**Kick-off: pick-and-place arm for the packing cells**

Our automation group builds and maintains the packing cells of all our plants. Lifting parts between conveyors and trays is still manual work. We need a jointed pick-and-place arm on its own floor pedestal, 50 a year, which our fitters can build and repair.

**Work**
- Payload 7.5 kg with gripper, its centre of gravity up to 100 mm from the tool face.
- Working zone: 750 to 1,000 mm from the swing axis, tool face 800 to 1,000 mm above the floor, over 300° of swing.
- The load stays level within 0.5° wherever the arm goes. It must turn 150° each way about the vertical, and tip sideways by 90° each way.
- 12 cycles a minute, 16 hours a day. Each cycle has two 90° swings of 1 s.
- Repeatability ±0.2 mm.

**What it meets**
- Floor: four M16 anchors on a 420 mm square. The foot stays within 600 x 600 mm.
- Gripper: ISO 9409-1-50-4-M6. Each gripper brings its own air and signal hose with M50 fittings, which needs support along the arm.
- Our control unit: 230 V, five servo drives with 24 V brake outputs. Its cable ends in a 48-pole M50 plug.

**Limits**
- 180 kg complete, for our lifting gear.
- Indoors, dry, dusty, 5 to 40 °C, inside a fence. ISO 10218-1 applies.
- No axis may drop its load when power fails.
- If an axis runs into its end at full speed, small parts may be spent, but no gearbox, and taught positions must survive.
- Any motor can be changed with hand tools while the arm stands in its cell.

Processes and suppliers are open.

**Design reasoning**

**What the zone and the cycle ask for**

The masses below are estimates until the first arm is weighed: wrist 12.5 kg, forearm 14 kg, each large drive 16.5 kg, bare upper arm 9 kg. The zone's worst static case is 1,000 mm out and 800 mm up. The hardest blow is a full-speed run into a stop.

**1. Two equal links of 450 mm**

The shoulder stands 170 mm ahead of the swing axis and 750 mm up. The tool axis lies 118 mm ahead of the wrist.
- With the upper arm at its 60° forward limit, the tool reaches 1,113 mm at 800 mm height.
- With the elbow folded to 48°, shoulder and wrist are 2 x 450 x sin 24° = 366 mm apart. The nearest radius is then at most 366 + 170 + 118 = 654 mm.

**2. Level without a sixth motor**

The control unit has five drives: swing, shoulder, elbow, roll and tool. Pitch must therefore follow mechanically.
- Rods over both links lose. The wrist turns through 105 + 155 = 260° against the forearm, and a single rod can't pass its dead centres.
- Belts over both links would work, but need a second tensioner.
- I use a rod along the upper arm, where 105° keeps its lever above 60 mm, and a toothed belt along the forearm. A bell crank on the elbow axis joins them.

Tool end and payload, 14.5 kg at 118 mm, give 17 Nm. On the pulley's 50.9 mm pitch radius that is 330 N, against 4,900 N for the belt's teeth. Two eccentric rollers stretch the belt and trim the wrist level.

**3. Both large drives ride on the upper arm**

An elbow drive at the shoulder would save 16.5 x 0.32 x 9.81 = 52 Nm there, but needs another transmission along the arm. I put it at the elbow, and use one motor, reducer and adapter type twice.

| Axis | Needed | Available |
|---|---|---|
| Swing | 14.5 x 1.0² + 5.5 x 0.88² + 14 x 0.64² + 16.5 x 0.49² + 4.5 for the rest = 33 kg·m²; x 6.3 rad/s² = 208 Nm; 132 Nm effective over 5 s | 2.4 x 100 x 0.8 = 190 Nm rated, 570 peak |
| Shoulder | (20 x 0.71 + 14 x 0.47 + 16.5 x 0.32 + 9 x 0.16) x 9.81 = 270 Nm at rest | 4.8 x 105 x 0.8 = 400 Nm rated, 1,000 peak |
| Elbow | (20 x 0.45 + 14 x 0.18) x 9.81 = 113 Nm | 400 Nm |
| Roll, tipped 90° | 7.5 x 9.81 x 0.16 = 12 Nm | 0.64 x 50 x 0.75 = 24 Nm |

The large reducers are cycloidal, rated at 412 Nm, and their main bearings are the joints' only bearings. The wrist has strain wave gearheads with crossed roller bearings.

**4. Cables through the swing axis**

An outside loop would have to wrap round the pedestal for 340°. A hollow base reducer lets the leads rise through a 34 mm bore and twist over half a metre between two glands. Later loops are gripped at both ends. The tool lead crosses the roll joint in a sealed clock spring cassette with 1.4 turns of play. Two M50 ports on the arm's cover and a post on the forearm carry the gripper's hose.

**5. Stops that spend small parts**

- **Shoulder:** a steel ring on the arm meets a mild steel finger on the turret. Struck at its outermost, at 106 mm radius, a finger 32 mm wide would yield at 16.7 kN, or 1,770 Nm. That stays below the reducer's momentary 5 x 412 = 2,060 Nm only if the steel yields below 273 MPa, and mild steel can be stronger. So the finger is 28 mm wide and yields at 16.7 x (28 / 32)² = 12.8 kN, or 1,360 Nm. Steel of 355 MPa, the most that the plate's certificate may show, takes this to 2,050 Nm. That leaves no room for steel's higher strength under a fast blow, so the reducer's true share must be worked out before release, and the finger narrowed if it is over 2,060 Nm.
- **Swing:** a bolted tongue meets one tall M12 screw in the top plate. Both are renewed after a full-speed hit.
- **Elbow:** a 32 mm polyurethane pad takes the blow.

At shoulder and elbow, dowels take the side forces, so the screws only clamp. The blow on the swing tongue pulls on its four M10 screws. Reamed 6 mm holes bring swing, shoulder and elbow back to zero with one pin; roll and tool use a gauge.

**6. Brakes in the wrist adapters**

The three large motors have brakes. The wrist motors are too short for one, so a flat 0.6 Nm brake sits in each adapter and holds 0.6 x 50 = 30 Nm against 12.

**7. Steel below the shoulder, aluminium above**

Pedestal and turret are S235 plate and tube, except for the aluminium base motor plate. In steel, the two links (about 5.3 dm³) would add 27 kg and take the estimate of 160 kg to 187, over the limit. They are 6061-T6. Rod, bell crank, pitch hub and wrist flanges are 7075-T6; pins and pitch shaft are C45.

**Making, at 50 a year**

Castings would need patterns, and every bearing and reducer seat would still be machined.
- Steel plates: laser cut, then milled and drilled where needed. The foot, column, shelf and column flange are welded.
- Links, wrist blocks, rod, bell crank, elbow stops and base motor plate: milled from solid. Pockets have corner radii that an end mill leaves.
- Adapters, flanges, pins, hub and shaft: turned first, so that their seats share an axis, then drilled or milled where needed.
- Guard: 5052 sheet, cut, rolled and welded. Cable housing: printed PA12. Pads: sawn polyurethane.
- Bought: motors, reducers, bearings, brakes, belt, pulleys, rollers, cassette, seals, glands, plugs and screws; for service, the prop, strap and eye nut.

A spigot or round dowel places a piece, and a diamond pin clocks it, because two round close fits would not go in together.

**Assembly**

1. Weld and coat the pedestal; fit socket, gland and earths.
2. Build the base drive on the top plate and lower it in.
3. Screw the turret together and onto the base reducer; add its stop tongue.
4. Build the upper arm with both drives, bring it in from the front, then lower the bumper in behind it.
5. Fit pitch bearing, shaft and hub to the forearm; screw it to the elbow.
6. Add axle, bell crank and rod, then the elbow's pulley, the slack belt, the wrist's pulley and the rollers. Trim, and fit the guard.
7. Add the wrist blocks with gearheads, cassette, flanges and motors.
8. Lay the leads, grease, and set the zeros.

**Service**

- The base motor drops 43 mm to free its pinion and leaves through a 150 x 230 mm hatch.
- The arm motors draw their input gears out with them. Their brakes go too, so the arm must be propped first. Only one motor comes off at a time and the other joint's brake holds, so one telescopic prop of 750 to 1,300 mm is enough. It comes with the arm and stands under the first wrist block, whose underside stays level. With the forearm level at 60° lean it carries 325 Nm / 0.84 m = 390 N. An upper arm that leans far back would lift off the prop, so a 25 mm ratchet strap comes too. It ties the roll flange down to an M16 eye nut on the anchor nearest the wrist.
- Each wrist motor comes off with its adapter, whose screws lie outside the motor's body. The brake leaves with it, so a clamp that keeps the hand from rolling over comes with the arm. It is a T-shaped 5 mm steel plate, screwed to the M4 holes of both wrist blocks: at roll zero on the side away from the forearm, and with the hand tipped by 90° on the underside. A hand that stopped at another angle is first turned to one of these by hand, with 24 V on its brake. At 52 mm from the roll axis, 12 Nm load it with 230 N. Prop, strap, eye nut and clamp aren't in the model yet.

**Check against the brief**

| Target | Verdict |
|---|---|
| 7.5 kg | Met on motor torque. Tilting loads on the reducers' and gearheads' bearings, about 420 Nm at rest on the base, to be confirmed with the suppliers |
| 750 to 1,000 mm at 800 to 1,000 mm height | Met: 654 to 1,113 mm |
| 300° swing | Met: 340° |
| Turn 150°, tip 90° each way | Met: 170° each |
| Level within 0.5° | To be tested after trimming |
| 12 cycles, 1 s swings | Swing met by calculation; shoulder and elbow heating to be tested. 16 hours a day make 11,520 cycles: the life of reducers, belt and moving leads isn't shown, and is to be worked out with their makers |
| ±0.2 mm | To be tested |
| Foot, gripper, control unit, hose | Met: 500 mm square foot; five motors; the faces and plug as given. The hose has holders on both links; its free loops at swing axis and wrist are to be tested |
| 180 kg | Met by estimate: my sum of the parts is 160 kg, so weigh the first one |
| Holding without power | Wrist met: 30 Nm against 12. Swing carries no weight, and the elbow's brake must hold only 113 / 105 = 1.1 Nm. With the forearm level at 60° lean, the shoulder brake must hold (20 x 0.84 + 14 x 0.57 + 16.5 x 0.39 + 9 x 0.19) x 9.81 / 105 = 3.1 Nm. The order asks for at least 2 x 3.1 = 6.2 Nm, because a brake wears and must also catch a moving arm, and the motor's maker must confirm it before release |
| Run into a stop | To be tested on the three large axes. Missed on roll and tool, which have no fixed stops: beyond the cassette's play the ribbon tears, and the tool can wind up the gripper's hose. Before release each needs a fixed stop with a part that gives before the gearhead is overloaded, and that leaves tipping its 90° and turning its 150° |
| Motor change in place | Access provided; prop, strap and hand clamp still to be drawn or listed, then all to be tried with the fitters |
| Dust, 5 to 40 °C, ISO 10218-1 | Reducers are sealed. Dust can reach the wrist brakes: each adapter's 5 mm slot is open round a 3 mm lead and needs a grommet. The order must name the motors' protection class; heat and risk assessment still to do |

**Weak spots, accepted or still open**

- The swing stop can reach 18 kN x 0.127 m = 2.3 kNm. The reducer should see only the rotor's share. This must be calculated from the rotor's inertia before the test; above 2,060 Nm, the 12 mm tongue must become thinner.
- The elbow drive is far stronger than it needs to be, and the shoulder carries it.
- Until roll and tool have their fixed stops, only the controller limits them, and the arm can't be released.
- The cassette is made to order.
- When the forearm is steeper than 85°, the controller must hold roll at zero, or the hand can strike the forearm. The zone needs 53° at most, with the hand tipped by 90°; whether the control unit can do this is still to be asked.

design.py (build123d, millimetres) builds the pieces and their assembly, and ends with product, the parts list, where each made piece names the folder of its shop programs. Its other words: bodies: what moves as one, the first standing still; joins: how the copies of a body hold; joints: a tree, each at 0 in the pose drawn; flexible: thin and springy; loops: pins that close a linkage; couples: gears, screws, belts and cables; cables: drawn only; order: each copy with the way it comes from, and how far; show: about six seconds of the product at work; stands: false if it is held, hung or bolted down; mounted: what a wall, door or bench holds; yearly: how many are made in a year; spec: the ratings, loads, sizes and flows of such a product; drives: what moves each axis; tools: tool points with their payload. Part 1 of 4:

FILE: design.py
"""Five-and-a-half axis pick-and-place arm on a pedestal: five servo axes, and a wrist that a link rod and a toothed belt keep level."""
import math
from collections import namedtuple

from build123d import *


# ---------------------------------------------------------------- shop sizes
PITCH = {3: 0.5, 4: 0.7, 5: 0.8, 6: 1.0, 8: 1.25, 10: 1.5, 12: 1.75}
CORE = {3: 2.5, 4: 3.3, 5: 4.2, 6: 5.0, 8: 6.8, 10: 8.5, 12: 10.2}
CLEAR = {3: 3.4, 4: 4.5, 5: 5.5, 6: 6.6, 8: 9.0, 10: 11.0, 12: 13.5, 16: 18.0}
SINK = {3: 6.5, 5: 9.5, 6: 11.0, 8: 14.0, 10: 18.0}  # counterbores for ISO 4762 heads
HEAD = {3: (5.5, 2.5), 4: (7, 3), 5: (8.5, 4), 6: (10, 5), 8: (13, 6), 10: (16, 8), 12: (18, 10)}  # ISO 4762: head, key
CONE_HEAD = 2.24  # ISO 10642: head over thread
SLIP = 0.04  # comes off a spigot
PRESS = 0.01  # goes on a bearing's journal
TIGHT = 0.02  # comes off an aluminium seat that grips an outer ring
LEAD = 0.5  # lead-in chamfer
EDGE = 1.0  # chamfer of outside edges
BREAK = 0.5  # chamfer of the cut edges that a hand meets
TAP_RUN = 2  # pitches drilled beyond a thread
FINE = 1.5  # pitch of glands and plugs
SHEET_HOLE_D = 6  # for M5 in rolled or welded work
# A diamond pin clocks what a spigot or a round dowel has placed. Its head is relieved along the line to that, and takes up 0.06 each way in their distance.
DIAMOND_HEAD_L, DIAMOND_PLAY, DIAMOND_GRIP = 8, 0.03, 0.02  # head e7, shank p6
DIAMOND_LAND, DIAMOND_WAIST = 0.25, 0.75  # over the pin's diameter


def ring(count, circle, start=0.0, centre=(0, 0)):
    """Points evenly spaced on a circle of that diameter."""
    return [polar(circle / 2, start + 360 * k / count, centre) for k in range(count)]


def polar(radius, angle, centre=(0, 0)):
    return (centre[0] + radius * math.cos(math.radians(angle)), centre[1] + radius * math.sin(math.radians(angle)))


def swung(point, angle):
    """The point, turned about the origin."""
    return polar(math.hypot(*point), angle + math.degrees(math.atan2(point[1], point[0])))


def square(half):
    return [(half, half), (-half, half), (-half, -half), (half, -half)]


# ---------------------------------------------------------------- axes and pose
SHOULDER_Y, SHOULDER_Z = -170, 750
LINK = 450  # shoulder to elbow, elbow to wrist, and eye to eye on the rod
LEAN = 16  # upper arm, forward of upright
DROOP = 40  # forearm, below level
LEAN_RANGE = (-45, 60)
ELBOW_OPENING = (48, 203)  # the buffer has stopped the wrist short of the upper arm at every lean; with the arm's stop blocks one step on it is 30 to 185
BASE_RANGE = (-164, 176)
ROLL_RANGE = TOOL_RANGE = (-170, 170)
OVERRUN = 1  # from the end of the shoulder's or elbow's range to its buffer
ZERO_D, ZERO_DEPTH = 6, 10  # reamed holes that a mastering pin brings in line across a joint

# ---------------------------------------------------------------- harness
THICK_D, THIN_D, HAND_LEAD_D, BRAKE_LEAD_D, EARTH_D = 10, 7, 6, 3, 4.5
GLAND_HOLE, GLAND_SPIGOT, GLAND_FLANGE_T, GLAND_L, GLAND_THREAD = 36, 5, 6, 22, 12  # the motor plugs pass this hole
GLAND_SCREWS = ring(2, 54)
Lead = namedtuple("Lead", "u v d")  # its place in a gland
SHOULDER_LEAD, ELBOW_LEAD = Lead(0, -6.5, THICK_D), Lead(0, 6.5, THICK_D)
ROLL_LEAD, TOOL_LEAD = Lead(9.5, 0, THIN_D), Lead(-9.5, 0, THIN_D)
BASE_BOND, ARM_BOND = Lead(10, 9, EARTH_D), Lead(10, -9, EARTH_D)
Clip = namedtuple("Clip", "bore width reach screw")
LEAD_CLIP, LOOM_CLIP, HAND_CLIP, CLIP_T = Clip(15, 12, 16, 5), Clip(25, 15, 22, 6), Clip(6, 9, 10, 4), 1  # DIN 3016
COUPLER_L, GROMMET_L = 44, 8
EARTH_THREAD, LUG_T, LUG_L, LOCK_WASHER_T, WASHER_T = 13, 0.8, 18, 0.7, 1.6  # earth terminals

# ---------------------------------------------------------------- bought drives
RED_FLANGE_D, RED_FLANGE_T = 190, 22
RED_BODY_D, RED_BODY_L = 160, 68
RED_OUT_D, RED_L, RED_OUT_SEAT = 135, 79, 3
RED_REAR_D = 124
RED_BEARING = (116, 140, 10)
RED_BEARING_Z, RED_SEAL_Z = (16, 50), 62
RED_DISC_Z, RED_DISC_T, RED_THROW = (29, 39.5), 9.5, 1.2
RED_GEAR_Z = (7, 15)
CRANK_CIRCLE = {False: 72, True: 84}  # solid and hollow reducer
SUN_D = {False: 21, True: 47}
CASE_HOLES = ring(16, 175, 11.25)
JACK_HOLES = ring(2, 175, 90)  # for screws that press the case out of its seat
OUTPUT_HOLES = ring(12, 100, 15)
OUTPUT_DOWEL, OUTPUT_DOWEL_D, DOWEL_HOLE = (50, 0), 8, 10  # pressed into the link and free in the carrier, which spares the main bearings
ADAPTER_CIRCLE = 144
ADAPTER_HOLES = ring(4, ADAPTER_CIRCLE)
SLEEVE_D, INPUT_SEAL_D, SEAL_W = 30, 42, 7
SEAL_WALL, SEAL_SQUEEZE = 1.5, 0.3
TUBE_D, TUBE_BORE, TUBE_SEAL_D = 40, 34, 52
BASE_MOTOR_OFFSET, CENTRE_GEAR_D, CENTRE_GEAR_Z = 62, 100, (-13, -4)
CENTRE_BEARING, CENTRE_SHOULDER_D = (45, 58, 7), 48  # 61809, one in the carrier and one in the motor plate
VENT_AT, VENT_D, VENT_RING_D, VENT_RING_DEPTH = polar(33, 90), 5, 18, 1.5  # the base's grease leaves above its upper bearing, through carrier and turret; O-ring 14 x 2
BASE_RATIO, CENTRE_RATIO, ARM_RATIO, WRIST_RATIO = 100, 24, 105, 50

Servo = namedtuple("Servo", "frame length flat flange circle screw spigot shaft shaft_l key box fins braked")
ARM_SERVO = Servo(115, 160, 35, 10, 130, 8, 95, 19, 40, 6, (46, 16, 46), 6, True)
BASE_SERVO = Servo(80, 150, 26, 10, 90, 6, 70, 19, 30, 6, (46, 16, 46), 0, True)
WRIST_SERVO = Servo(60, 64, 19, 6, 70, 5, 50, 14, 30, 5, (30, 11, 28), 0, False)  # too short for a brake of its own
BRAKE_D, BRAKE_L, BRAKE_HUB_D, BRAKE_DISC_D, BRAKE_DISC_T, BRAKE_PLAY = 48, 14, 21, 35, 2, 0.2
BRAKE_HOLES, BRAKE_SINK, BRAKE_THREAD = ring(3, 42, 60), 3.2, 7  # M3
END_THREAD, END_SINK, END_WASHER_T = 12, 6.5, 1  # the sealed screw that holds a gear or a wave generator on its motor
MOTOR_SEAT = 4  # depth of the recess for a motor's spigot

GEAR_SQUARE, GEAR_FLANGE_T, GEAR_BODY_L = 90, 8, 25
GEAR_PILOT_D, GEAR_PILOT_L = 85, 10
GEAR_OUT_D, GEAR_OUT_L, GEAR_OUT_PILOT = 59, 27, 24
GEAR_REAR_D, GEAR_REAR_DEPTH = 62, 4.5
GEAR_RING, GEAR_GROOVE_W, GEAR_GROOVE_DEPTH = (66, 1.5), 2, 1.1  # O-ring in the rear face
GEAR_HOLES = ring(4, 105, 45)
GEAR_OUT_HOLES = ring(8, 48, 22.5)
GEAR_REAR_HOLES = [polar(39, a) for a in (20, 160, 200, 340)]  # reached with the motor in place
WAVE_Z = (11, 20)

# ---------------------------------------------------------------- pedestal
FOOT_W, FOOT_T, FOOT_R, FOOT_HOLE_D = 500, 15, 40, 180
ANCHOR_HOLES = square(210)  # for M16 anchors
COLUMN_W, COLUMN_R = 250, 12  # EN 10219
COLUMN_WALL, COLUMN_TOP = 6, 570
SOCKET_Z = COLUMN_TOP - 335
PORT_THREAD, PORT_HOLE, PORT_BORE = 50, 50.5, 40  # M50 x 1.5
HATCH_W, HATCH_H, HATCH_R, HATCH_Z, HATCH_LAP, HATCH_T = 150, 230, 20, 415, 20, 3  # lets the base motor out
HATCH_HOLES = [(x, y) for x in (-85, 85) for y in (-110, 0, 110)]
FOOT_EARTHS = [(-48, 90), (90, 48)]
SHELF_Z, SHELF_T, SHELF_W = 100, 6, 76  # its gland holds the harness half a metre below the turret's
FLANGE_W, FLANGE_T, FLANGE_PROUD, FLANGE_HOLE_D = 244, 20, 3, 196  # its lip lies on the tube's end
FLANGE_SPIGOT_W, FLANGE_SPIGOT_R = 234, 10  # clears the tube's tolerance, corners and seam
TOP_W, TOP_T, TOP_R = 240, 12, 3
TOP_SKIM = 0.5  # the reducer's flange lies on a milled face
CORNER_HOLES = square(104)
STOP_CORNER = CORNER_HOLES[1]
STOP_MATE, STOP_MATE_SINK = (-84, 85), 6.5  # a second screw holds the corner that the base's stop strikes
TOP_NOTCH_Y, TOP_NOTCH_W, TOP_NOTCH_DEPTH = 72, 10, 10
BASE_ZERO = (95, -35)  # at base 0
SUNK_CORNERS = [p for p in CORNER_HOLES if p != STOP_CORNER]
TOP_Z = COLUMN_TOP + FLANGE_PROUD

# ---------------------------------------------------------------- motor adapters
ADAPTER_D, ADAPTER_L, ADAPTER_SINK = 160, 47, 17
SPIGOT_L, CAVITY_D, CAVITY_DEPTH, SLEEVE_HOLE_D = 6, 108, 33, 34
GROOVE_D, GROOVE_W, GROOVE_Z = 120.8, 2.6, 1.7  # for O-ring 120 x 2
MOTOR_THREAD = {8: 17.5, 6: 12, 5: 12}
PLUG_ANGLES, PLUG_Z, PLUG_SPOT_D, PLUG_SPOT = (18, 162), -26, 19, 3.5
PLUG_M, PLUG_CORE, PLUG_THREAD, VENT_THREAD, PLUG_RING_T = 12, 10.5, 15, 13, 1.5  # M12 x 1.5, on a DIN 7603 ring
BASE_PLUGS = [polar(44, a) for a in (135, 225)]  # grease inlet and drain
LOBE_W, LOBE_R, LOBE_STEP = 84, 8, 8
GEAR_ROOM, TUBE_HOLE_D, PINION_ROOM_D, PINION_ROOM_Z, SLEEVE_ROOM_Z = 19, 42, 28, -3, -13
PLATE_HOLES = ring(4, ADAPTER_CIRCLE, 45)
CENTRE_BEARING_Z = (-GEAR_ROOM - CENTRE_BEARING[2], RED_BEARING_Z[0])
TUBE_SEAL_Z = CENTRE_BEARING_Z[0] - 1

# ---------------------------------------------------------------- turret
TURRET_T = 20
TURRET_Z = TOP_Z + TOP_SKIM - RED_FLANGE_T + RED_L - RED_OUT_SEAT
TURRET_HALF, TURRET_FRONT, TURRET_BACK, TURRET_ROUND = 104, -92, 100, 90
TURRET_STEP = (34, -72)  # room for the upright's foot
UPRIGHT_R, UPRIGHT_BACK_H, FOOT_CORNER_R = 107, 88, 8
UPRIGHT_SCREW_Y, UPRIGHT_DOWEL_Y, UPRIGHT_SINK, UPRIGHT_THREAD = (-56, -18, 46, 86), (-37, 66), 11, 19  # M10 from below
# The base's dog is screwed to the upright's foot, and its tongue meets the tall corner screw flat on both ways. Its pads take a slow run-in.
# At full speed and reach (190 J with the rotor) the tongue bends by 22 degrees at 14 to 18 kN, under half of what shears the screw and with 155 MPa in the
# upright; dog and screw are then renewed, and the robot keeps its zeros.
LUG_FRONT, LUG_BACK, LUG_CLEAR, LUG_THICK = -142, -84, 3, 12
LUG_HEAD, LUG_HEAD_T, LUG_BLEND, LUG_PAD = 62, 20, 4, (50, 16, 3)
LUG_SCREWS, LUG_DOWELS = [(x, y) for x in (-15, 15) for y in (14, 48)], [(-17, 31), (17, 31)]  # M10
RIB_Y, RIB_T, RIB_LEFT, RIB_LOW = 80, 15, -56, 72
RIB_SCREW_X, RIB_SCREW_Z, RIB_SINK, RIB_THREAD = (-36, 30), (30, 70), 7, 14  # M6
TURRET_EARTHS = [(32, 67), (-32, 67)]

# ---------------------------------------------------------------- buffered stops of shoulder and elbow
STOP_INNER, STOP_R = 81, 91
STOP_DOWEL_D, BUMPER_DOWEL_D, STOP_DOWEL_HOLE = 10, 12, 12  # dowels take the blows, and the screws only hold down
SPRING_DOWEL_WALL, SPRING_DOWEL_GRIP = {10: 2, 12: 2.5}, 0.08  # ISO 8752 in dog, bumper and stop blocks, where they give to the holes' distance: 0.5 over size when free
FINGER_W, FINGER_TIP, FINGER_ROOT, FINGER_BLEND, SHOULDER_PAD = 28, 86, 170, 10, (20, 13, 6)
BUMPER_FOOT = [(FINGER_ROOT, -28), (206, -86), (244, -86), (244, -62), (212, 12), (183, 28), (FINGER_ROOT, 28)]
BUMPER_SCREWS, BUMPER_DOWELS = [(210, -18), (190, -32), (214, -48)], [(188, 2), (226, -70)]  # M10
DOG_T, DOG_OUTER, DOG_THREAD = 15, 107, 17
DOG_ANGLE, DOG_HALF = 180 - sum(LEAN_RANGE) / 2, 180 - OVERRUN - (LEAN_RANGE[1] - LEAN_RANGE[0]) / 2
DOG_SCREWS = [polar(STOP_R, DOG_ANGLE + 21 * k) for k in range(-4, 5)]  # M8
DOG_DOWELS = [polar(STOP_R, DOG_ANGLE + way * 101) for way in (1, -1)]
SHOULDER_ZERO = polar(STOP_R, -22.5)  # at lean 0
# Elbow: a padded block on the forearm runs between two blocks on the arm. Full speed (90 J with the rotor and the fall) squeezes a pad
# by 39 %, at 18 kN, in 7.5 degrees: the elbow folds to 39.5 at the most.
ELBOW_PAD, STOP_OUTER, STOP_PLAY = (30, 30, 32), 112, 1
STOP_BLOCK_H, STOP_BLOCK_HALF, STOP_PITCH, STOP_SINK, STOP_THREAD = 35, 34, 18, 13, 15
FORE_STOP = 225
ARM_STOPS = [FORE_STOP + 90 - opening + way * (OVERRUN + 2 * STOP_BLOCK_HALF) for opening, way in zip(ELBOW_OPENING, (1, -1))]
ELBOW_ZERO = polar(STOP_R, 176)  # at an opening of 90

# ---------------------------------------------------------------- upper arm
ARM_X, ARM_T, ARM_R = -10, 60, 100
OUTPUT_X = ARM_X + RED_L - RED_OUT_SEAT  # face of the turret's upright and of the forearm's hub
NOTCH, NOTCH_TOP, NOTCH_R, NOTCH_BLEND = (-60, 101), 176, 11, 60
CASE_SEAT_D, CASE_THREAD = 191, 15
COVER_R, COVER_T, COVER_PLAY = 87, 3, 0.5
COVER_Y = (197, 254)
TAIL_CLEAR, TAIL_R = 110, 10
COVER_SCREW_R, COVER_THREAD = 79, 11
COVER_HOLES = [polar(COVER_SCREW_R, a, (0, y)) for y, angles in zip(COVER_Y, ((180, 270, 0), (0, 90, 180))) for a in angles]
PORTS = [(0, 176), (0, 276)]
BAY_R, BAY_DEPTH = 71, 50
ARM_GLAND_Y, ARM_GLAND_Z = (170, 282), 28
BAY_MIDDLE = sum(ARM_GLAND_Y) / 2
BAY_CLIPS = [(16, BAY_MIDDLE), (-26, BAY_MIDDLE)]  # hold the couplers of the two wrist leads
BAY_EARTHS = [(54, BAY_MIDDLE + way * 11) for way in (-1, 1)]
LOOM_CLIP_AT = (42, 9)  # on the rear edge: along the arm, and across it

# ---------------------------------------------------------------- forearm and guard
HUB_D, HUB_L, FORE_T = 150, 20, 35
FORE_R, TIP_R = 85, 62
FORE_H = HUB_L + FORE_T
FORE_X = OUTPUT_X + FORE_H  # the face that carries the linkage
TAPER = math.degrees(math.asin((FORE_R - TIP_R) / LINK))
BELLY_Y, BELLY_X, BELLY_END, BELLY_R = -96, (-85, -205), 255, 40
POCKET_DEPTH, POCKET_R = 25, 8.5
POCKETS = [[(-46, 72), (-152, 67), (-92, 8)], [(-69, -78), (-107, -23), (-168, -85)],
           [(-102, 0), (-168, 66), (-378, 56), (-255, -62), (-205, -85), (-187, -85)], [(-272, -61), (-390, 52), (-390, -55)]]
OUTPUT_GRIP = TURRET_T - RED_OUT_SEAT
POST_AT, POST_D, POST_L, POST_SINK = (-195, -48), 20, 55, 10
EARTH_AT = (-124, -31)
CLIP_ANGLE, CLIP_Z = -60, HUB_L + 27
GUARD_T, GUARD_PLATE_T, GUARD_W, GUARD_GAP, GUARD_NOSE_R = 2, 4, 97, 0.05, 56
GUARD_START = {1: 98, -1: 272}  # upper and lower edge
GUARD_Z = HUB_L + EDGE
GUARD_SCREWS, GUARD_SCREW_Z, GUARD_THREAD = {1: (110, 415), -1: (285, 415)}, HUB_L + 20, 10
GUARD_HOLES, GUARD_HOLE_Z, GUARD_HOLE_D = (146, 345), HUB_L + 66, 6

# ---------------------------------------------------------------- levelling rod and belt
REAR_CRANK = polar(100, 8)  # the rod's lever stays over 60 through the shoulder's range
ROD_T, ROD_W, EYE_R, ROD_BLEND = 13, 20, 18, 20
EYE_BEARING, EYE_LIP_D, EYE_LIP = (12, 28, 8), 24, 2  # 6001
Circlip = namedtuple("Circlip", "groove_d groove_w thickness inside")
EYE_CIRCLIP, BELL_CIRCLIP = Circlip(29.4, 1.3, 1.2, 23.6), Circlip(49.5, 1.85, 1.75, 40.7)  # DIN 472
PIN_PILOT, PIN_COLLAR_D, PIN_COLLAR, PIN_WASHER_T, PINCH = 5, 16, 4, 4, 0.2
CRANK_T, CRANK_BOSS_R = 16, 14
CRANK_X = FORE_X + 33  # the faces of bell crank and pitch hub that carry the pulleys
BELL_R, BELL_SPIGOT_L, BELL_FLOOR, BELL_LIP_D = 42, 21, -8, 42
BELL_BEARING = (25, 47, 12)  # 6005
AXLE_PILOT, AXLE_COLLAR_D, AXLE_THREAD, AXLE_WASHER_T = 10, 31, 18, 6
AXLE_FLANGE_D, AXLE_FLANGE_T = 60, 4
AXLE_COLLAR = CRANK_X + BELL_FLOOR - FORE_X
ANCHOR_D, ANCHOR_PILOT_D = 30, 20
LOWER_ROD_X = CRANK_X - CRANK_T - PIN_COLLAR  # outer face of its bearings
ANCHOR_L = LOWER_ROD_X - EYE_BEARING[2] - OUTPUT_X - TURRET_T
TEETH, ROLLER_TEETH, BELT_PITCH, BELT_W, BELT_BACK, TOOTH_H, TOOTH_W, PITCH_LINE = 40, 22, 8, 21, 2.5, 3.4, 5.2, 0.8
PULLEY_R, ROLLER_R = (teeth * BELT_PITCH / (2 * math.pi) - PITCH_LINE for teeth in (TEETH, ROLLER_TEETH))
PULLEY_W, PULLEY_BORE, PULLEY_RIM_D, PULLEY_RIM_T, PULLEY_SINK = 24, 56, 107, 1, 7
PULLEY_HOLES, PULLEY_DOWEL = ring(4, 72, 45), (0, 36)
HUB_TURN = 180 / TEETH  # the belt has an odd number of teeth, so the wrist's pulley stands half a pitch on
# The belt, 1224 long, is 4 longer than the way round the pulleys, and these have one flange each, on opposite sides: it slides on slack.
# An eccentric roller then bears on each strand: turned alike they stretch the belt to 1000 N, turned against each other they trim the wrist level.
ROLLER_HUB_D, ROLLER_THROW, ROLLER_SINK, ROLLER_THREAD, SPACER_D = 32, 6, 10, 16, 20
ROLLER_SCREWS = [(-137, way * 44) for way in (1, -1)]  # M8, in the ribs
ROLLERS = [(x - ROLLER_THROW, y) for x, y in ROLLER_SCREWS]
PITCH_BEARING, PITCH_LIP_D = (45, 75, 23), 68  # 3009
SHAFT_HEAD_D, SHAFT_BORE, HUB_PILOT_L, HUB_GRIP, HUB_THREAD = 54, 18, 5, 50, 12  # the wrist leads run through the bore
HUB_HOLES, HUB_DOWEL, HUB_DOWEL_D = ring(4, 32, 45), (0, -16), 6
PITCH_HUB_L, HUB_GAP = HUB_L + EDGE + GUARD_W - FORE_H, 2  # its nose ends flush with the guard
BUSH_BORE, BUSH_L = 15, 15
RETAINER_D, RETAINER_T = 108, 3
RETAINER_HOLES = ring(6, 91, 30)

# ---------------------------------------------------------------- wrist
BLOCK_W, BLOCK_CORNER, BLOCK_TOP, BLOCK_BOTTOM, BLOCK_GAP = 104, 7, 39, -33, 1
BLOCK_BORE, BLOCK_WALL, GEAR_THREAD = 65, 10, 15
ACCESS_HOLES, ACCESS_D, MOUNT_THREAD = ring(8, 32, 22.5), 10, 12
MOUNT_HOLES = ACCESS_HOLES[:3] + ACCESS_HOLES[5:]  # in the first block the leads' way takes the place of two screws
MOUNT_PILOT_D, MOUNT_PILOT_L = 22, 3
MOUNT_DOWEL_TURN = 67.5
MOUNT_DOWEL, MOUNT_DOWEL_D, MOUNT_DOWEL_HOLE = polar(23, MOUNT_DOWEL_TURN), 4, 6  # a diamond pin, on the block's wall
*SHAFT_HOLES, SHAFT_DOWEL = [(y, -x) for x, y in (*MOUNT_HOLES, MOUNT_DOWEL)]  # the same places on what carries the block
*ROLL_HOLES, ROLL_DOWEL = [(-x, y) for x, y in (*ACCESS_HOLES, MOUNT_DOWEL)]
WAY_D, WAY_SLANT, WAY_KNEE = 16, 65, 6  # from the pilot seat, past the gearhead's bore, out of the block's side
# A sealed clock spring cassette takes the tool lead across the roll joint. It is shut in between the first block and the roll flange. The case's boss, with its socket,
# keys it in a window under the housing; the rotor's tower, with its socket, reaches through the flange to a notch in the tool block's rear face.
REEL_D, REEL_BORE, REEL_L, REEL_DEPTH, REEL_WALL, REEL_PLAY, REEL_GAP = 86, 59.4, 18, 12, 1.5, 0.2, 0.5
REEL_SOCKET, REEL_SOCKET_R, BOSS_R, WINDOW_DEPTH = (18, 10), 3, (33, 42), 22
TOWER_R, TOWER_TURN = 36.5, 22.5  # from the top, toward the forearm
PLUG_NOSE, PLUG_BODY, PLUG_HOOD, PLUG_LATCH = (12, 5, 7), (16, 9), 18, 0.5
PLUG_NOTCH = 7  # the ledge behind the gearhead's flange
GAUGE_AT, GAUGE_THREAD = (-38, 38), 10  # a screw closes the hole for the mastering gauge
CORNER_MARK = (37, 33)
SIDE_HOLE_AT, SIDE_THREAD = 40, 7.1
SIDE_HOLE_Z = (BLOCK_TOP + BLOCK_BOTTOM) / 2
WRIST_X = OUTPUT_X + HUB_L - BLOCK_GAP - BLOCK_W / 2
SHAFT_HEAD_L = FORE_T + BLOCK_GAP - PITCH_BEARING[2]
TOOL_OFFSET, TOOL_FACE = 118, 60
DISC_D, DISC_GAP, FLANGE_GRIP = 92, 3, 51
FLANGE_HUB_L = BLOCK_TOP - GEAR_OUT_L - BLOCK_BOTTOM + DISC_GAP
ROLL_FLANGE_L = BLOCK_TOP - GEAR_OUT_L + TOOL_OFFSET - BLOCK_W / 2
TOOL_FLANGE_L = BLOCK_TOP - GEAR_OUT_L + TOOL_FACE
TOOL_HOLES, TOOL_THREAD = ring(4, 50, 45), 12  # ISO 9409-1-50-4-M6
TOOL_DOWEL, TOOL_DOWEL_D, TOOL_RECESS_D, TOOL_RECESS = (25, 0), 6, 31.5, 6  # ISO 9409-1-50-4-M6
WRIST_ADAPTER_L, WRIST_ADAPTER_BORE, WRIST_ADAPTER_SINK = 32, 32, 10
WRIST_SPIGOT_L, WRIST_SPIGOT_PLAY, WRIST_SPIGOT_LEAD = 4, 0.02, 0.3
WAVE_HUB_D, WRIST_SEAL_D = 26, 37
BRAKE_Z = WRIST_ADAPTER_L - MOTOR_SEAT - BRAKE_L
BRAKE_WAY_R, BRAKE_WAY_W, BRAKE_WAY_DEPTH = 36, 5, 10  # the brake's lead leaves under the motor's flange
HAND_CLIP_ANGLE, HAND_CLIP_Z, HAND_CLIP_THREAD = -52, 22, 6.1
HOUSING_R, HOUSING_Z, HOUSING_WALL, HOUSING_SKIRT, HOUSING_BLEND = 34, 36, 3, 64, 2
HOUSING_NECK_R, HOUSING_TAPER, HOUSING_NECK, HOUSING_L, HOUSING_COLLAR_R = 31.5, 10, 100, 134, 34.5
HOUSING_PLATE = [(-46, -26), (-30, -37), (30, -37), (46, -26), (46, 20), (39, 67), (-39, 67), (-46, 20)]
HOUSING_PLATE_T, HOUSING_CORNER_R, HOUSING_EDGE_R = 14, 6, 2.5
OUTLET = Pos(0, (HOUSING_NECK + HOUSING_L) / 2, HOUSING_Z) * Rot(0, 150, 0) * Pos(0, 0, HOUSING_COLLAR_R)  # for the roll motor's lead

UP = (Align.CENTER, Align.CENTER, Align.MIN)
DOWN = (Align.CENTER, Align.CENTER, Align.MAX)


# ================================================================ features
def top(z):
    """A face that looks up."""
    return Pos(0, 0, z)


def under(z):
    """A face that looks down."""
    return Pos(0, 0, z) * Rot(180, 0, 0)


def spots(points, z, flip=False):
    return [Pos(x, y) * (under(z) if flip else top(z)) for x, y in points]


def side(angle, distance, z=0.0):
    """A face that looks outward at that angle; its y runs along the piece's z."""
    return Location(Plane((*polar(distance, angle), z), (*polar(1, angle + 90), 0), (*polar(1, angle), 0)))


def hole(places, d, depth, lead=0.0):
    with Locations(*places):
        Cylinder(d / 2, depth, align=DOWN, mode=Mode.SUBTRACT)
        if lead:
            Cone(d / 2 - lead, d / 2 + lead, 2 * lead, align=DOWN, mode=Mode.SUBTRACT)


def tapped(places, m, depth):
    hole(places, m, depth)
    hole(places, CORE[m], depth + TAP_RUN * PITCH[m])


def countersink(places, m):
    with Locations(*places):
        Cone(m / 2, CONE_HEAD * m / 2, (CONE_HEAD - 1) * m / 2, align=DOWN, mode=Mode.SUBTRACT)


def turned(points):
    """Revolves an outline of (diameter, z) or (diameter, z, chamfer) about z."""
    with BuildSketch(Plane.XZ) as section:
        Polygon(*[(d / 2, z) for d, z in broken(points)], align=None)
    revolve(section.sketch, Axis.Z)


def broken(points):
    """The outline with its chamfers worked in."""
    out = []
    for before, here, after in zip([points[-1], *points], points, [*points[1:], points[0]]):
        for other in (before, after) if len(here) == 3 else (None,):
            share = here[2] / math.hypot((other[0] - here[0]) / 2, other[1] - here[1]) if other else 0
            out.append(tuple(here[k] + share * (other[k] - here[k]) if other else here[k] for k in (0, 1)))
    return out


def tangent(point, radius, way):
    """Where a line from the point touches a circle about the origin."""
    return polar(radius, math.degrees(math.atan2(point[1], point[0]) + way * math.acos(radius / math.hypot(*point))))


def near(shape, point):
    return shape.vertices().sort_by_distance((*point, 0))[0]


def belt(a, radius_a, b, radius_b):
    """Adds two circles and the land between their common tangents to the sketch."""
    way = math.degrees(math.atan2(b[1] - a[1], b[0] - a[0]))
    spread = math.degrees(math.acos((radius_a - radius_b) / math.dist(a, b)))
    Polygon(polar(radius_a, way - spread, a), polar(radius_b, way - spread, b), polar(radius_b, way + spread, b), polar(radius_a, way + spread, a), align=None)
    for centre, radius in ((a, radius_a), (b, radius_b)):
        with Locations(centre):
            Circle(radius)


def rim(part, z):
    """The outer edges of the largest face at that height."""
    return part.faces().filter_by(Plane.XY).filter_by_position(Axis.Z, z - 0.01, z + 0.01).sort_by(SortBy.AREA)[-1].outer_wire().edges()


# ================================================================ pedestal
def foot_outline():
    with BuildSketch() as s:
        RectangleRounded(FOOT_W, FOOT_W, FOOT_R)
        Circle(FOOT_HOLE_D / 2, mode=Mode.SUBTRACT)
        with Locations(*ANCHOR_HOLES):
            Circle(CLEAR[16] / 2, mode=Mode.SUBTRACT)
    return s.sketch


def make_foot_plate():
    with BuildPart() as p:
        extrude(foot_outline(), FOOT_T)
        chamfer(p.edges().group_by(Axis.Z)[-1], BREAK)
        hole(spots(FOOT_EARTHS, FOOT_T), 6, FOOT_T)
    return p.part


HATCH_FACE = side(0, COLUMN_W / 2, HATCH_Z - FOOT_T)


def hatch_opening():
    with BuildSketch() as s:
        RectangleRounded(HATCH_W, HATCH_H, HATCH_R)
    return s.sketch


def hatch_flat():
    with BuildSketch() as s:
        RectangleRounded(HATCH_W + 2 * HATCH_LAP, HATCH_H + 2 * HATCH_LAP, HATCH_R)
        with Locations(*HATCH_HOLES):
            Circle(SHEET_HOLE_D / 2, mode=Mode.SUBTRACT)
    return s.sketch


def make_hatch_cover():
    with BuildPart() as p:
        extrude(hatch_flat(), HATCH_T)
    return p.part


def make_column():
    with BuildPart() as p:
        with BuildSketch():
            RectangleRounded(COLUMN_W, COLUMN_W, COLUMN_R)
            RectangleRounded(COLUMN_W - 2 * COLUMN_WALL, COLUMN_W - 2 * COLUMN_WALL, COLUMN_R - COLUMN_WALL, mode=Mode.SUBTRACT)
        extrude(amount=COLUMN_TOP - FOOT_T)
        chamfer(rim(p, COLUMN_TOP - FOOT_T), BREAK)
        hole([side(180, COLUMN_W / 2, SOCKET_Z - FOOT_T)], PORT_HOLE, COLUMN_WALL)
        extrude(HATCH_FACE * hatch_opening(), -COLUMN_WALL, mode=Mode.SUBTRACT)
        hole([HATCH_FACE * Pos(*at) for at in HATCH_HOLES], 5, COLUMN_WALL)
    return p.part


def shelf_outline():
    with BuildSketch() as s:
        with Locations((0, COLUMN_W / 2 - COLUMN_WALL)):
            Rectangle(SHELF_W, (COLUMN_W + SHELF_W) / 2 - COLUMN_WALL, align=(Align.CENTER, Align.MAX))
        fillet(s.vertices().group_by(Axis.Y)[0], HATCH_R)
        Circle(GLAND_HOLE / 2, mode=Mode.SUBTRACT)
    return s.sketch


def make_cable_shelf():
    with BuildPart() as p:
        extrude(shelf_outline(), SHELF_T)
        hole(spots(GLAND_SCREWS, SHELF_T), 5, SHELF_T)
    return p.part


def column_flange_outline(width, corner):
    with BuildSketch() as s:
        RectangleRounded(width, width, corner)
        Circle(FLANGE_HOLE_D / 2, mode=Mode.SUBTRACT)
        with Locations((BASE_MOTOR_OFFSET, 0)):  # lets the base motor through
            RectangleRounded(LOBE_W + 2, LOBE_W + 40, LOBE_R, mode=Mode.SUBTRACT)
    return s.sketch


def make_column_flange():
    with BuildPart() as p:
        extrude(column_flange_outline(FLANGE_SPIGOT_W, FLANGE_SPIGOT_R), FLANGE_T - FLANGE_PROUD)
        extrude(top(FLANGE_T) * column_flange_outline(FLANGE_W, TOP_R), -FLANGE_PROUD)
        chamfer(rim(p, FLANGE_T), BREAK)
        hole(spots(CORNER_HOLES, FLANGE_T), 12, FLANGE_T)
        hole(spots([STOP_MATE], FLANGE_T), 8, FLANGE_T)
    return p.part


def top_plate_outline():
    with BuildSketch() as s:
        RectangleRounded(TOP_W, TOP_W, TOP_R)
        with Locations((-TOP_W / 2, TOP_NOTCH_Y)):
            SlotOverall(2 * TOP_NOTCH_DEPTH, TOP_NOTCH_W, mode=Mode.SUBTRACT)
    return s.sketch


def make_top_plate():
    with BuildPart() as p:
        extrude(top_plate_outline(), TOP_T)
        chamfer(rim(p, TOP_T), BREAK)
        hole([under(0)], CASE_SEAT_D, TOP_SKIM)
        hole([under(TOP_SKIM)], RED_BODY_D, TOP_T, LEAD)
        hole(spots(CASE_HOLES, TOP_T), 6, TOP_T)
        hole(spots(CORNER_HOLES, TOP_T), CLEAR[12], TOP_T)
        countersink(spots(SUNK_CORNERS, TOP_T), 12)
        hole(spots([STOP_MATE], TOP_T), CLEAR[8], TOP_T)
        hole(spots([STOP_MATE], TOP_T), SINK[8], STOP_MATE_SINK)
        hole(spots([BASE_ZERO], TOP_T), ZERO_D, TOP_T)
    return p.part


def motor_holes(servo, centre=(0, 0)):
    return ring(4, servo.circle, 45, centre)


SPIGOT_SECTION = [(RED_REAR_D - SLIP, 0), (RED_REAR_D - SLIP, GROOVE_Z), (GROOVE_D, GROOVE_Z), (GROOVE_D, GROOVE_Z + GROOVE_W),
                  (RED_REAR_D - SLIP, GROOVE_Z + GROOVE_W), (RED_REAR_D - SLIP, SPIGOT_L, LEAD)]


def motor_plate_outline():
    with BuildSketch() as s:
        Circle(ADAPTER_D / 2)
        with Locations((BASE_MOTOR_OFFSET, 0)):
            RectangleRounded(LOBE_W, LOBE_W, LOBE_R)
        fillet([v for v in s.vertices() if abs(math.hypot(v.X, v.Y) - ADAPTER_D / 2) < 0.01 and abs(abs(v.Y) - LOBE_W / 2) < 0.01], NOTCH_R)
    return s.sketch


def make_base_motor_plate():
    motor = [(BASE_MOTOR_OFFSET, 0)]
    with BuildPart() as p:
        extrude(Pos(0, 0, -ADAPTER_L) * motor_plate_outline(), ADAPTER_L - LOBE_STEP)
        turned([(0, -LOBE_STEP), (ADAPTER_D, -LOBE_STEP), (ADAPTER_D, 0), *SPIGOT_SECTION, (0, SPIGOT_L)])
        hole([top(SPIGOT_L)], CAVITY_D, SPIGOT_L + GEAR_ROOM)
        hole([top(-GEAR_ROOM)], CENTRE_BEARING[1], CENTRE_BEARING[2], LEAD)
        hole([top(CENTRE_BEARING_Z[0])], TUBE_SEAL_D, CENTRE_BEARING_Z[0] - TUBE_SEAL_Z + SEAL_W, LEAD)
        hole([top(-GEAR_ROOM)], TUBE_HOLE_D, ADAPTER_L)
        hole(spots(motor, -ADAPTER_L, True), BASE_SERVO.spigot, MOTOR_SEAT, LEAD)
        hole(spots(motor, MOTOR_SEAT - ADAPTER_L, True), INPUT_SEAL_D, SEAL_W, LEAD)
        hole(spots(motor, -ADAPTER_L, True), SLEEVE_HOLE_D, ADAPTER_L + SLEEVE_ROOM_Z)
        hole(spots(motor, -ADAPTER_L, True), PINION_ROOM_D, ADAPTER_L + PINION_ROOM_Z)
        tapped(spots(motor_holes(BASE_SERVO, motor[0]), -ADAPTER_L, True), 6, MOTOR_THREAD[6])
        hole(spots(PLATE_HOLES, -ADAPTER_L, True), CLEAR[6], ADAPTER_L)
        hole(spots(PLATE_HOLES, -ADAPTER_L, True), SINK[6], ADAPTER_SINK)
        hole(spots(BASE_PLUGS, -ADAPTER_L, True), PLUG_M, PLUG_THREAD)
        hole(spots(BASE_PLUGS, -ADAPTER_L, True), PLUG_CORE, ADAPTER_L - GEAR_ROOM)
    return p.part


# ================================================================ turret
def output_seat(face, thickness):
    """The recess, screw holes and dowel hole that take a reducer's output; the face looks down."""
    hole([under(face)], RED_OUT_D, RED_OUT_SEAT, LEAD)
    hole(spots(OUTPUT_HOLES, face, True), CLEAR[8], thickness)
    hole(spots([OUTPUT_DOWEL], face, True), OUTPUT_DOWEL_D, RED_OUT_SEAT + DOWEL_HOLE)


def gland_seat(place, thickness):
    hole([place], GLAND_HOLE, thickness)
    tapped([place * Pos(*at) for at in GLAND_SCREWS], 5, GLAND_THREAD)


UPRIGHT_SCREWS, UPRIGHT_DOWELS = ([(OUTPUT_X + TURRET_T / 2, y) for y in ys] for ys in (UPRIGHT_SCREW_Y, UPRIGHT_DOWEL_Y))
RIB_FOOT_SCREWS = [(x, RIB_Y + RIB_T / 2) for x in RIB_SCREW_X]


def turret_base_outline():
    corners = [(-TURRET_HALF, TURRET_FRONT), (TURRET_STEP[0] - 6, TURRET_FRONT), TURRET_STEP, (TURRET_HALF, TURRET_STEP[1]), (TURRET_HALF, TURRET_BACK), (-TURRET_HALF, TURRET_BACK)]
    with BuildSketch() as s:
        Polygon(*corners, align=None)
        fillet(near(s, corners[0]), TURRET_ROUND)
        fillet([near(s, c) for c in corners[3:]], TOP_R)
    return s.sketch


def make_turret_base():
    with BuildPart() as p:
        extrude(turret_base_outline(), TURRET_T)
        chamfer(rim(p, 0) + rim(p, TURRET_T), BREAK)
        output_seat(0, TURRET_T)
        gland_seat(top(TURRET_T), TURRET_T)
        tapped(spots(TURRET_EARTHS, TURRET_T), 6, EARTH_THREAD)
        for points, m, sink in ((UPRIGHT_SCREWS, 10, UPRIGHT_SINK), (RIB_FOOT_SCREWS, 6, RIB_SINK)):
            hole(spots(points, 0, True), CLEAR[m], TURRET_T)
            hole(spots(points, 0, True), SINK[m], sink)
        hole(spots(UPRIGHT_DOWELS, TURRET_T), OUTPUT_DOWEL_D, TURRET_T)
        hole(spots([BASE_ZERO], TURRET_T), ZERO_D, TURRET_T)
        hole(spots([VENT_AT], RED_OUT_SEAT, True), VENT_RING_D, VENT_RING_DEPTH)
        hole(spots([VENT_AT], TURRET_T), PLUG_CORE, TURRET_T)
        hole(spots([VENT_AT], TURRET_T), PLUG_M, VENT_THREAD)
    return p.part


# The upright is drawn about the shoulder axis, x to the rear.
LUG_ROOT, DECK, LUG_TIP = (z - SHOULDER_Z for z in (TURRET_Z, TURRET_Z + TURRET_T, TOP_Z + TOP_T + LUG_CLEAR))
LUG_X = (LUG_FRONT - SHOULDER_Y, LUG_BACK - SHOULDER_Y)
UPRIGHT_REAR = TURRET_BACK - SHOULDER_Y
UPRIGHT_SCREW_FACES, UPRIGHT_DOWEL_FACES = ([side(-90, -DECK, TURRET_T / 2) * Pos(y - SHOULDER_Y, 0) for y in ys] for ys in (UPRIGHT_SCREW_Y, UPRIGHT_DOWEL_Y))
RIB_SIDE_SCREWS = [(RIB_Y + RIB_T / 2 - SHOULDER_Y, DECK + z) for z in RIB_SCREW_Z]
LUG_AT = Pos(sum(LUG_X) / 2, LUG_ROOT)
LUG_SCREW_FACES, LUG_DOWEL_FACES = ([LUG_AT * at for at in spots(points, TURRET_T)] for points in (LUG_SCREWS, LUG_DOWELS))


def upright_outline():
    (front, back), peak = LUG_X, (UPRIGHT_REAR, DECK + UPRIGHT_BACK_H)
    with BuildSketch() as s:
        with BuildLine():
            sides = Polyline(tangent((front, LUG_ROOT), UPRIGHT_R, -1), (front, LUG_ROOT), (back, LUG_ROOT), (back, DECK), (UPRIGHT_REAR, DECK), peak, tangent(peak, UPRIGHT_R, 1))
            ThreePointArc(sides @ 1, (-UPRIGHT_R, 0), sides @ 0)
        make_face()
        fillet(near(s, (back, DECK)), FOOT_CORNER_R)
    return s.sketch


def make_turret_upright():
    with BuildPart() as p:
        extrude(upright_outline(), TURRET_T, dir=(0, 0, 1))
        chamfer(rim(p, 0) + rim(p, TURRET_T), BREAK)
        output_seat(0, TURRET_T)
        hole(spots([REAR_CRANK], TURRET_T), ANCHOR_PILOT_D, PIN_PILOT, LEAD)
        hole(spots([REAR_CRANK], TURRET_T), 6, TURRET_T)
        hole(spots(BUMPER_SCREWS, TURRET_T), CLEAR[10], TURRET_T)
        hole(spots(BUMPER_DOWELS, TURRET_T), BUMPER_DOWEL_D, TURRET_T, LEAD)
        hole(LUG_SCREW_FACES, 10, TURRET_T)
        hole(LUG_DOWEL_FACES, OUTPUT_DOWEL_D, DOWEL_HOLE)
        hole(spots(RIB_SIDE_SCREWS, TURRET_T), CLEAR[6], TURRET_T)
        hole(spots([SHOULDER_ZERO], TURRET_T), ZERO_D, TURRET_T, LEAD)
        tapped(UPRIGHT_SCREW_FACES, 10, UPRIGHT_THREAD)
        hole(UPRIGHT_DOWEL_FACES, OUTPUT_DOWEL_D, DOWEL_HOLE)
    return p.part


RIB_FOOT_FACES = [side(-90, 0, RIB_T / 2) * Pos(x, 0) for x in RIB_SCREW_X]
RIB_SIDE_FACES = [side(0, OUTPUT_X, RIB_T / 2) * Pos(z, 0) for z in RIB_SCREW_Z]


def rib_outline():
    with BuildSketch() as s:
        Polygon((RIB_LEFT, 0), (OUTPUT_X, 0), (OUTPUT_X, UPRIGHT_BACK_H), (RIB_LEFT, RIB_LOW), align=None)
        fillet(near(s, (RIB_LEFT, RIB_LOW)), TOP_R)
    return s.sketch


def make_turret_rib():
    with BuildPart() as p:
        extrude(rib_outline(), RIB_T)
        tapped(RIB_FOOT_FACES + RIB_SIDE_FACES, 6, RIB_THREAD)
    return p.part


# ================================================================ stops
def make_pad(size):
    with BuildPart() as p:
        Box(*size, align=UP)
    return p.part


def make_base_pad():
    return make_pad(LUG_PAD)


def make_shoulder_pad():
    return make_pad(SHOULDER_PAD)


def make_elbow_pad():
    return make_pad(ELBOW_PAD)


def base_dog_outline():
    """y = 0 is the root of the tongue."""
    with BuildSketch() as s:
        with Locations((0, LUG_HEAD)):
            RectangleRounded(LUG_BACK - LUG_FRONT, LUG_HEAD + LUG_ROOT - LUG_TIP, TOP_R, align=(Align.CENTER, Align.MAX))
    return s.sketch


def make_base_dog():
    with BuildPart() as p:
        extrude(base_dog_outline(), LUG_HEAD_T)
        with BuildSketch(Plane.YZ) as step:
            with Locations((0, LUG_THICK)):
                RectangleRounded(LUG_HEAD, LUG_HEAD_T, LUG_BLEND, align=(Align.MAX, Align.MIN))
        extrude(step.sketch, LUG_HEAD, both=True, mode=Mode.SUBTRACT)
        hole(spots(LUG_SCREWS, LUG_HEAD_T), CLEAR[10], LUG_HEAD_T)
        hole(spots(LUG_DOWELS, LUG_HEAD_T), OUTPUT_DOWEL_D, LUG_HEAD_T)
    return p.part


def sector(inner, outer, half, cut_back=0.0):
    """Part of a ring, about the x axis; its flanks lie so far behind the radial lines at that angle."""
    ends = [[swung((math.sqrt(r ** 2 - cut_back ** 2), -way * cut_back), way * half) for r in (inner, outer)] for way in (1, -1)]
    with BuildSketch() as s:
        with BuildLine():
            first, second = Line(*ends[0]), Line(*ends[1])
            ThreePointArc(first @ 0, (inner, 0), second @ 0)
            ThreePointArc(first @ 1, (outer, 0), second @ 1)
        make_face()
    return s.sketch


def bumper_outline():
    """Drawn about the shoulder axis, like the upright."""
    with BuildSketch() as s:
        Polygon(*BUMPER_FOOT, align=None)
        with Locations((FINGER_TIP, 0)):
            Rectangle(FINGER_ROOT - FINGER_TIP, FINGER_W, align=(Align.MIN, Align.CENTER))
        fillet([near(s, corner) for corner in ((FINGER_ROOT, FINGER_W / 2), (FINGER_ROOT, -FINGER_W / 2), *BUMPER_FOOT[1:-1])], FINGER_BLEND)
    return s.sketch


def make_shoulder_bumper():
    with BuildPart() as p:
        extrude(bumper_outline(), DOG_T, dir=(0, 0, 1))
        hole(spots(BUMPER_SCREWS, DOG_T), 10, DOG_T)
        hole(spots(BUMPER_DOWELS, DOG_T), BUMPER_DOWEL_D, DOG_T)
    return p.part

def dog_outline():
    """Each end lies flat on a pad, just beyond the range."""
    plain = sector(STOP_INNER, DOG_OUTER, DOG_HALF, FINGER_W / 2 + SHOULDER_PAD[2])
    with BuildSketch() as s:
        add(plain, rotation=DOG_ANGLE)
    return s.sketch


def make_shoulder_dog():
    with BuildPart() as p:
        extrude(dog_outline(), DOG_T, dir=(0, 0, 1))
        hole(spots(DOG_SCREWS, DOG_T), CLEAR[8], DOG_T)
        countersink(spots(DOG_SCREWS, DOG_T), 8)
        hole(spots(DOG_DOWELS, DOG_T), STOP_DOWEL_D, DOG_T)
    return p.part


def stop_holes(angle, steps=(-0.5, 0.5), centre=(0, 0)):
    return [polar(STOP_R, angle + k * STOP_PITCH, centre) for k in steps]


def stop_dowels(angle):
    return stop_holes(angle, (-1, 1))


def stop_block_outline():
    return sector(STOP_INNER, STOP_OUTER, STOP_BLOCK_HALF, ELBOW_PAD[2] / 2)


def make_elbow_stop():
    with BuildPart() as p:
        extrude(stop_block_outline(), STOP_BLOCK_H, dir=(0, 0, 1))
        hole(spots(stop_holes(0), STOP_BLOCK_H), CLEAR[8], STOP_BLOCK_H)
        hole(spots(stop_holes(0), STOP_BLOCK_H), SINK[8], STOP_SINK)
        hole(spots(stop_dowels(0), 0, True), STOP_DOWEL_D, STOP_DOWEL_HOLE)
    return p.part


# ================================================================ upper arm
ADAPTER_OUTSIDE = [(ADAPTER_D, -ADAPTER_L, EDGE), (ADAPTER_D, 0, LEAD), *SPIGOT_SECTION]
ADAPTER_CAVITY = [(CAVITY_D, SPIGOT_L, LEAD), (CAVITY_D, -CAVITY_DEPTH), (SLEEVE_HOLE_D, -CAVITY_DEPTH)]
ADAPTER_SEATS = [(SLEEVE_HOLE_D, MOTOR_SEAT + SEAL_W - ADAPTER_L), (INPUT_SEAL_D, MOTOR_SEAT + SEAL_W - ADAPTER_L), (INPUT_SEAL_D, MOTOR_SEAT - ADAPTER_L, LEAD),
                 (ARM_SERVO.spigot, MOTOR_SEAT - ADAPTER_L), (ARM_SERVO.spigot, -ADAPTER_L, LEAD)]
ADAPTER_SECTION = ADAPTER_OUTSIDE + ADAPTER_CAVITY + ADAPTER_SEATS
PLUG_FACES = [side(a, ADAPTER_D / 2 - PLUG_SPOT, PLUG_Z) for a in PLUG_ANGLES]


def make_motor_adapter():
    with BuildPart() as p:
        turned(ADAPTER_SECTION)
        tapped(spots(motor_holes(ARM_SERVO), -ADAPTER_L, True), 8, MOTOR_THREAD[8])
        hole(spots(ADAPTER_HOLES, -ADAPTER_L, True), CLEAR[6], ADAPTER_L)
        hole(spots(ADAPTER_HOLES, -ADAPTER_L, True), SINK[6], ADAPTER_SINK)
        hole([f * top(PLUG_SPOT) for f in PLUG_FACES], PLUG_SPOT_D, PLUG_SPOT)
        hole(PLUG_FACES, PLUG_M, PLUG_THREAD)
        hole(PLUG_FACES, PLUG_CORE, (ADAPTER_D - CAVITY_D) / 2)
    return p.part


ARM_ENDS = [(0, 0), (0, LINK)]
ARM_CASE_HOLES = [(x, y + end) for _, end in ARM_ENDS for x, y in CASE_HOLES]
ARM_GLANDS = [Pos(0, y) * side(0, ARM_R, ARM_GLAND_Z) * Rot(0, 0, turn) for y, turn in zip(ARM_GLAND_Y, (0, 180))]
LOOM_FACE = side(0, ARM_R) * Pos(*LOOM_CLIP_AT) * Rot(0, 0, 90)
ARM_STOP_HOLES, ARM_STOP_DOWELS = ([at for angle in ARM_STOPS for at in stop_holes(angle, steps, ARM_ENDS[1])] for steps in ((-0.5, 0.5, 1.5), (-1, 0, 1, 2)))
ARM_ZEROS = [SHOULDER_ZERO, (ELBOW_ZERO[0], LINK + ELBOW_ZERO[1])]


def upper_arm_outline():
    """x to the rear, y from shoulder to elbow. The notch is in the front edge, above the shoulder."""
    with BuildSketch() as s:
        with BuildLine():
            front = Polyline((-ARM_R, LINK), (-ARM_R, NOTCH_TOP), NOTCH, tangent(NOTCH, ARM_R, 1))
            ThreePointArc(front @ 1, (0, -ARM_R), (ARM_R, 0))
            Line((ARM_R, 0), (ARM_R, LINK))
            ThreePointArc((ARM_R, LINK), (0, LINK + ARM_R), (-ARM_R, LINK))
        make_face()
        fillet(near(s, NOTCH), NOTCH_R)
        fillet(near(s, (-ARM_R, NOTCH_TOP)), NOTCH_BLEND)
    return s.sketch


def cover_outline(play=0.0):
    """An oval with a tail that follows the shoulder reducer's flange."""
    radius, low = COVER_R + play, COVER_Y[0]
    tip = (COVER_R - TAIL_R, math.sqrt((TAIL_CLEAR + TAIL_R) ** 2 - (COVER_R - TAIL_R) ** 2))
    way = math.degrees(math.atan2(tip[1], tip[0]))
    with BuildSketch() as s:
        with BuildLine():
            Line((radius, tip[1]), (radius, COVER_Y[1]))
            ThreePointArc((radius, COVER_Y[1]), (0, COVER_Y[1] + radius), (-radius, COVER_Y[1]))
            Line((-radius, COVER_Y[1]), (-radius, low))
            RadiusArc((-radius, low), (0, low - radius), -radius)
            RadiusArc((0, low - radius), polar(TAIL_CLEAR - play, way), TAIL_CLEAR - play)
            ThreePointArc(polar(TAIL_CLEAR - play, way), (tip[0], tip[1] - TAIL_R - play), (radius, tip[1]))
        make_face()
    return s.sketch


def bay_outline():
    with BuildSketch() as s:
        belt((0, COVER_Y[0]), BAY_R, (0, COVER_Y[1]), BAY_R)
    return s.sketch


def make_upper_arm():
    with BuildPart() as p:
        extrude(upper_arm_outline(), ARM_T, dir=(0, 0, 1))
        chamfer(rim(p, 0) + rim(p, ARM_T), EDGE)
        hole(spots(ARM_ENDS, 0, True), CASE_SEAT_D, RED_FLANGE_T, BREAK)
        hole(spots(ARM_ENDS, RED_FLANGE_T, True), RED_BODY_D, ARM_T, LEAD)
        hole(spots(ARM_ENDS, ARM_T), RED_BODY_D, 2 * BREAK, BREAK)
        tapped(spots(ARM_CASE_HOLES, RED_FLANGE_T, True), 6, CASE_THREAD)
        extrude(cover_outline(COVER_PLAY), COVER_T, dir=(0, 0, 1), mode=Mode.SUBTRACT)
        chamfer(p.edges(Select.LAST).group_by(Axis.Z)[0], BREAK)
        extrude(bay_outline(), BAY_DEPTH, dir=(0, 0, 1), mode=Mode.SUBTRACT)
        tapped(spots(COVER_HOLES, COVER_T, True), 5, COVER_THREAD)
        hole(spots(BAY_CLIPS, BAY_DEPTH, True), 5, ARM_T - BAY_DEPTH)
        hole(spots(BAY_EARTHS, BAY_DEPTH, True), 6, ARM_T - BAY_DEPTH)
        tapped(spots(DOG_SCREWS, ARM_T), 8, DOG_THREAD)
        tapped(spots(ARM_STOP_HOLES, ARM_T), 8, STOP_THREAD)
        hole(spots(DOG_DOWELS, ARM_T), STOP_DOWEL_D, STOP_DOWEL_HOLE)
        hole(spots(ARM_STOP_DOWELS, ARM_T), STOP_DOWEL_D, STOP_DOWEL_HOLE + 1)
        hole(spots(ARM_ZEROS, ARM_T), ZERO_D, ZERO_DEPTH)
        for place in ARM_GLANDS:
            gland_seat(place, ARM_R / 2)
        tapped([LOOM_FACE], LOOM_CLIP.screw, EARTH_THREAD)
    return p.part


def cover_flat():
    plain = cover_outline()
    with BuildSketch() as s:
        add(plain)
        with Locations(*PORTS):
            Circle(PORT_HOLE / 2, mode=Mode.SUBTRACT)
        with Locations(*COVER_HOLES):
            Circle(CLEAR[5] / 2, mode=Mode.SUBTRACT)
    return s.sketch


def make_arm_cover():
    with BuildPart() as p:
        extrude(cover_flat(), COVER_T, dir=(0, 0, 1))
    return p.part


# ================================================================ forearm
TIP = (-LINK, 0)
FLANK = LINK * math.cos(math.radians(TAPER))  # length of the forearm's straight edges
TIP_RETAINER_HOLES = [(x - LINK, y) for x, y in RETAINER_HOLES]


def flank(way, along, z, out=0.0):
    """A place on the forearm's upper (1) or lower (-1) edge, so far from the elbow's round."""
    return side(way * (90 + TAPER), FORE_R + out, z) * Pos(way * along, 0, 0)


GUARD_SCREW_FACES = [flank(way, along, GUARD_SCREW_Z) for way in (1, -1) for along in GUARD_SCREWS[way]]
GUARD_ENDS = [flank(way, GUARD_START[way], GUARD_Z + GUARD_W / 2, GUARD_GAP + GUARD_T) for way in (1, -1)]
CLIP_FACES = [side(CLIP_ANGLE, FORE_R, CLIP_Z), side(-90, -BELLY_Y, CLIP_Z) * Pos(sum(BELLY_X) / 2, 0)]


def flank_point(way, along, out=0.0):
    return tuple(flank(way, along, 0, out).position)[:2]


def forearm_outline():
    belly = [(x, BELLY_Y) for x in BELLY_X] + [flank_point(-1, BELLY_END)]
    with BuildSketch() as s:
        with BuildLine():
            lower = Polyline(tangent(belly[0], FORE_R, 1), *belly, flank_point(-1, FLANK))
            upper = Line(flank_point(1, FLANK), flank_point(1, 0))
            ThreePointArc(lower @ 1, (-LINK - TIP_R, 0), upper @ 0)
            ThreePointArc(upper @ 1, (FORE_R, 0), lower @ 0)
        make_face()
        fillet([near(s, corner) for corner in belly], BELLY_R)
    return s.sketch


def pocket_outline(corners):
    with BuildSketch() as s:
        Polygon(*corners, align=None)
        fillet(s.vertices(), POCKET_R)
    return s.sketch
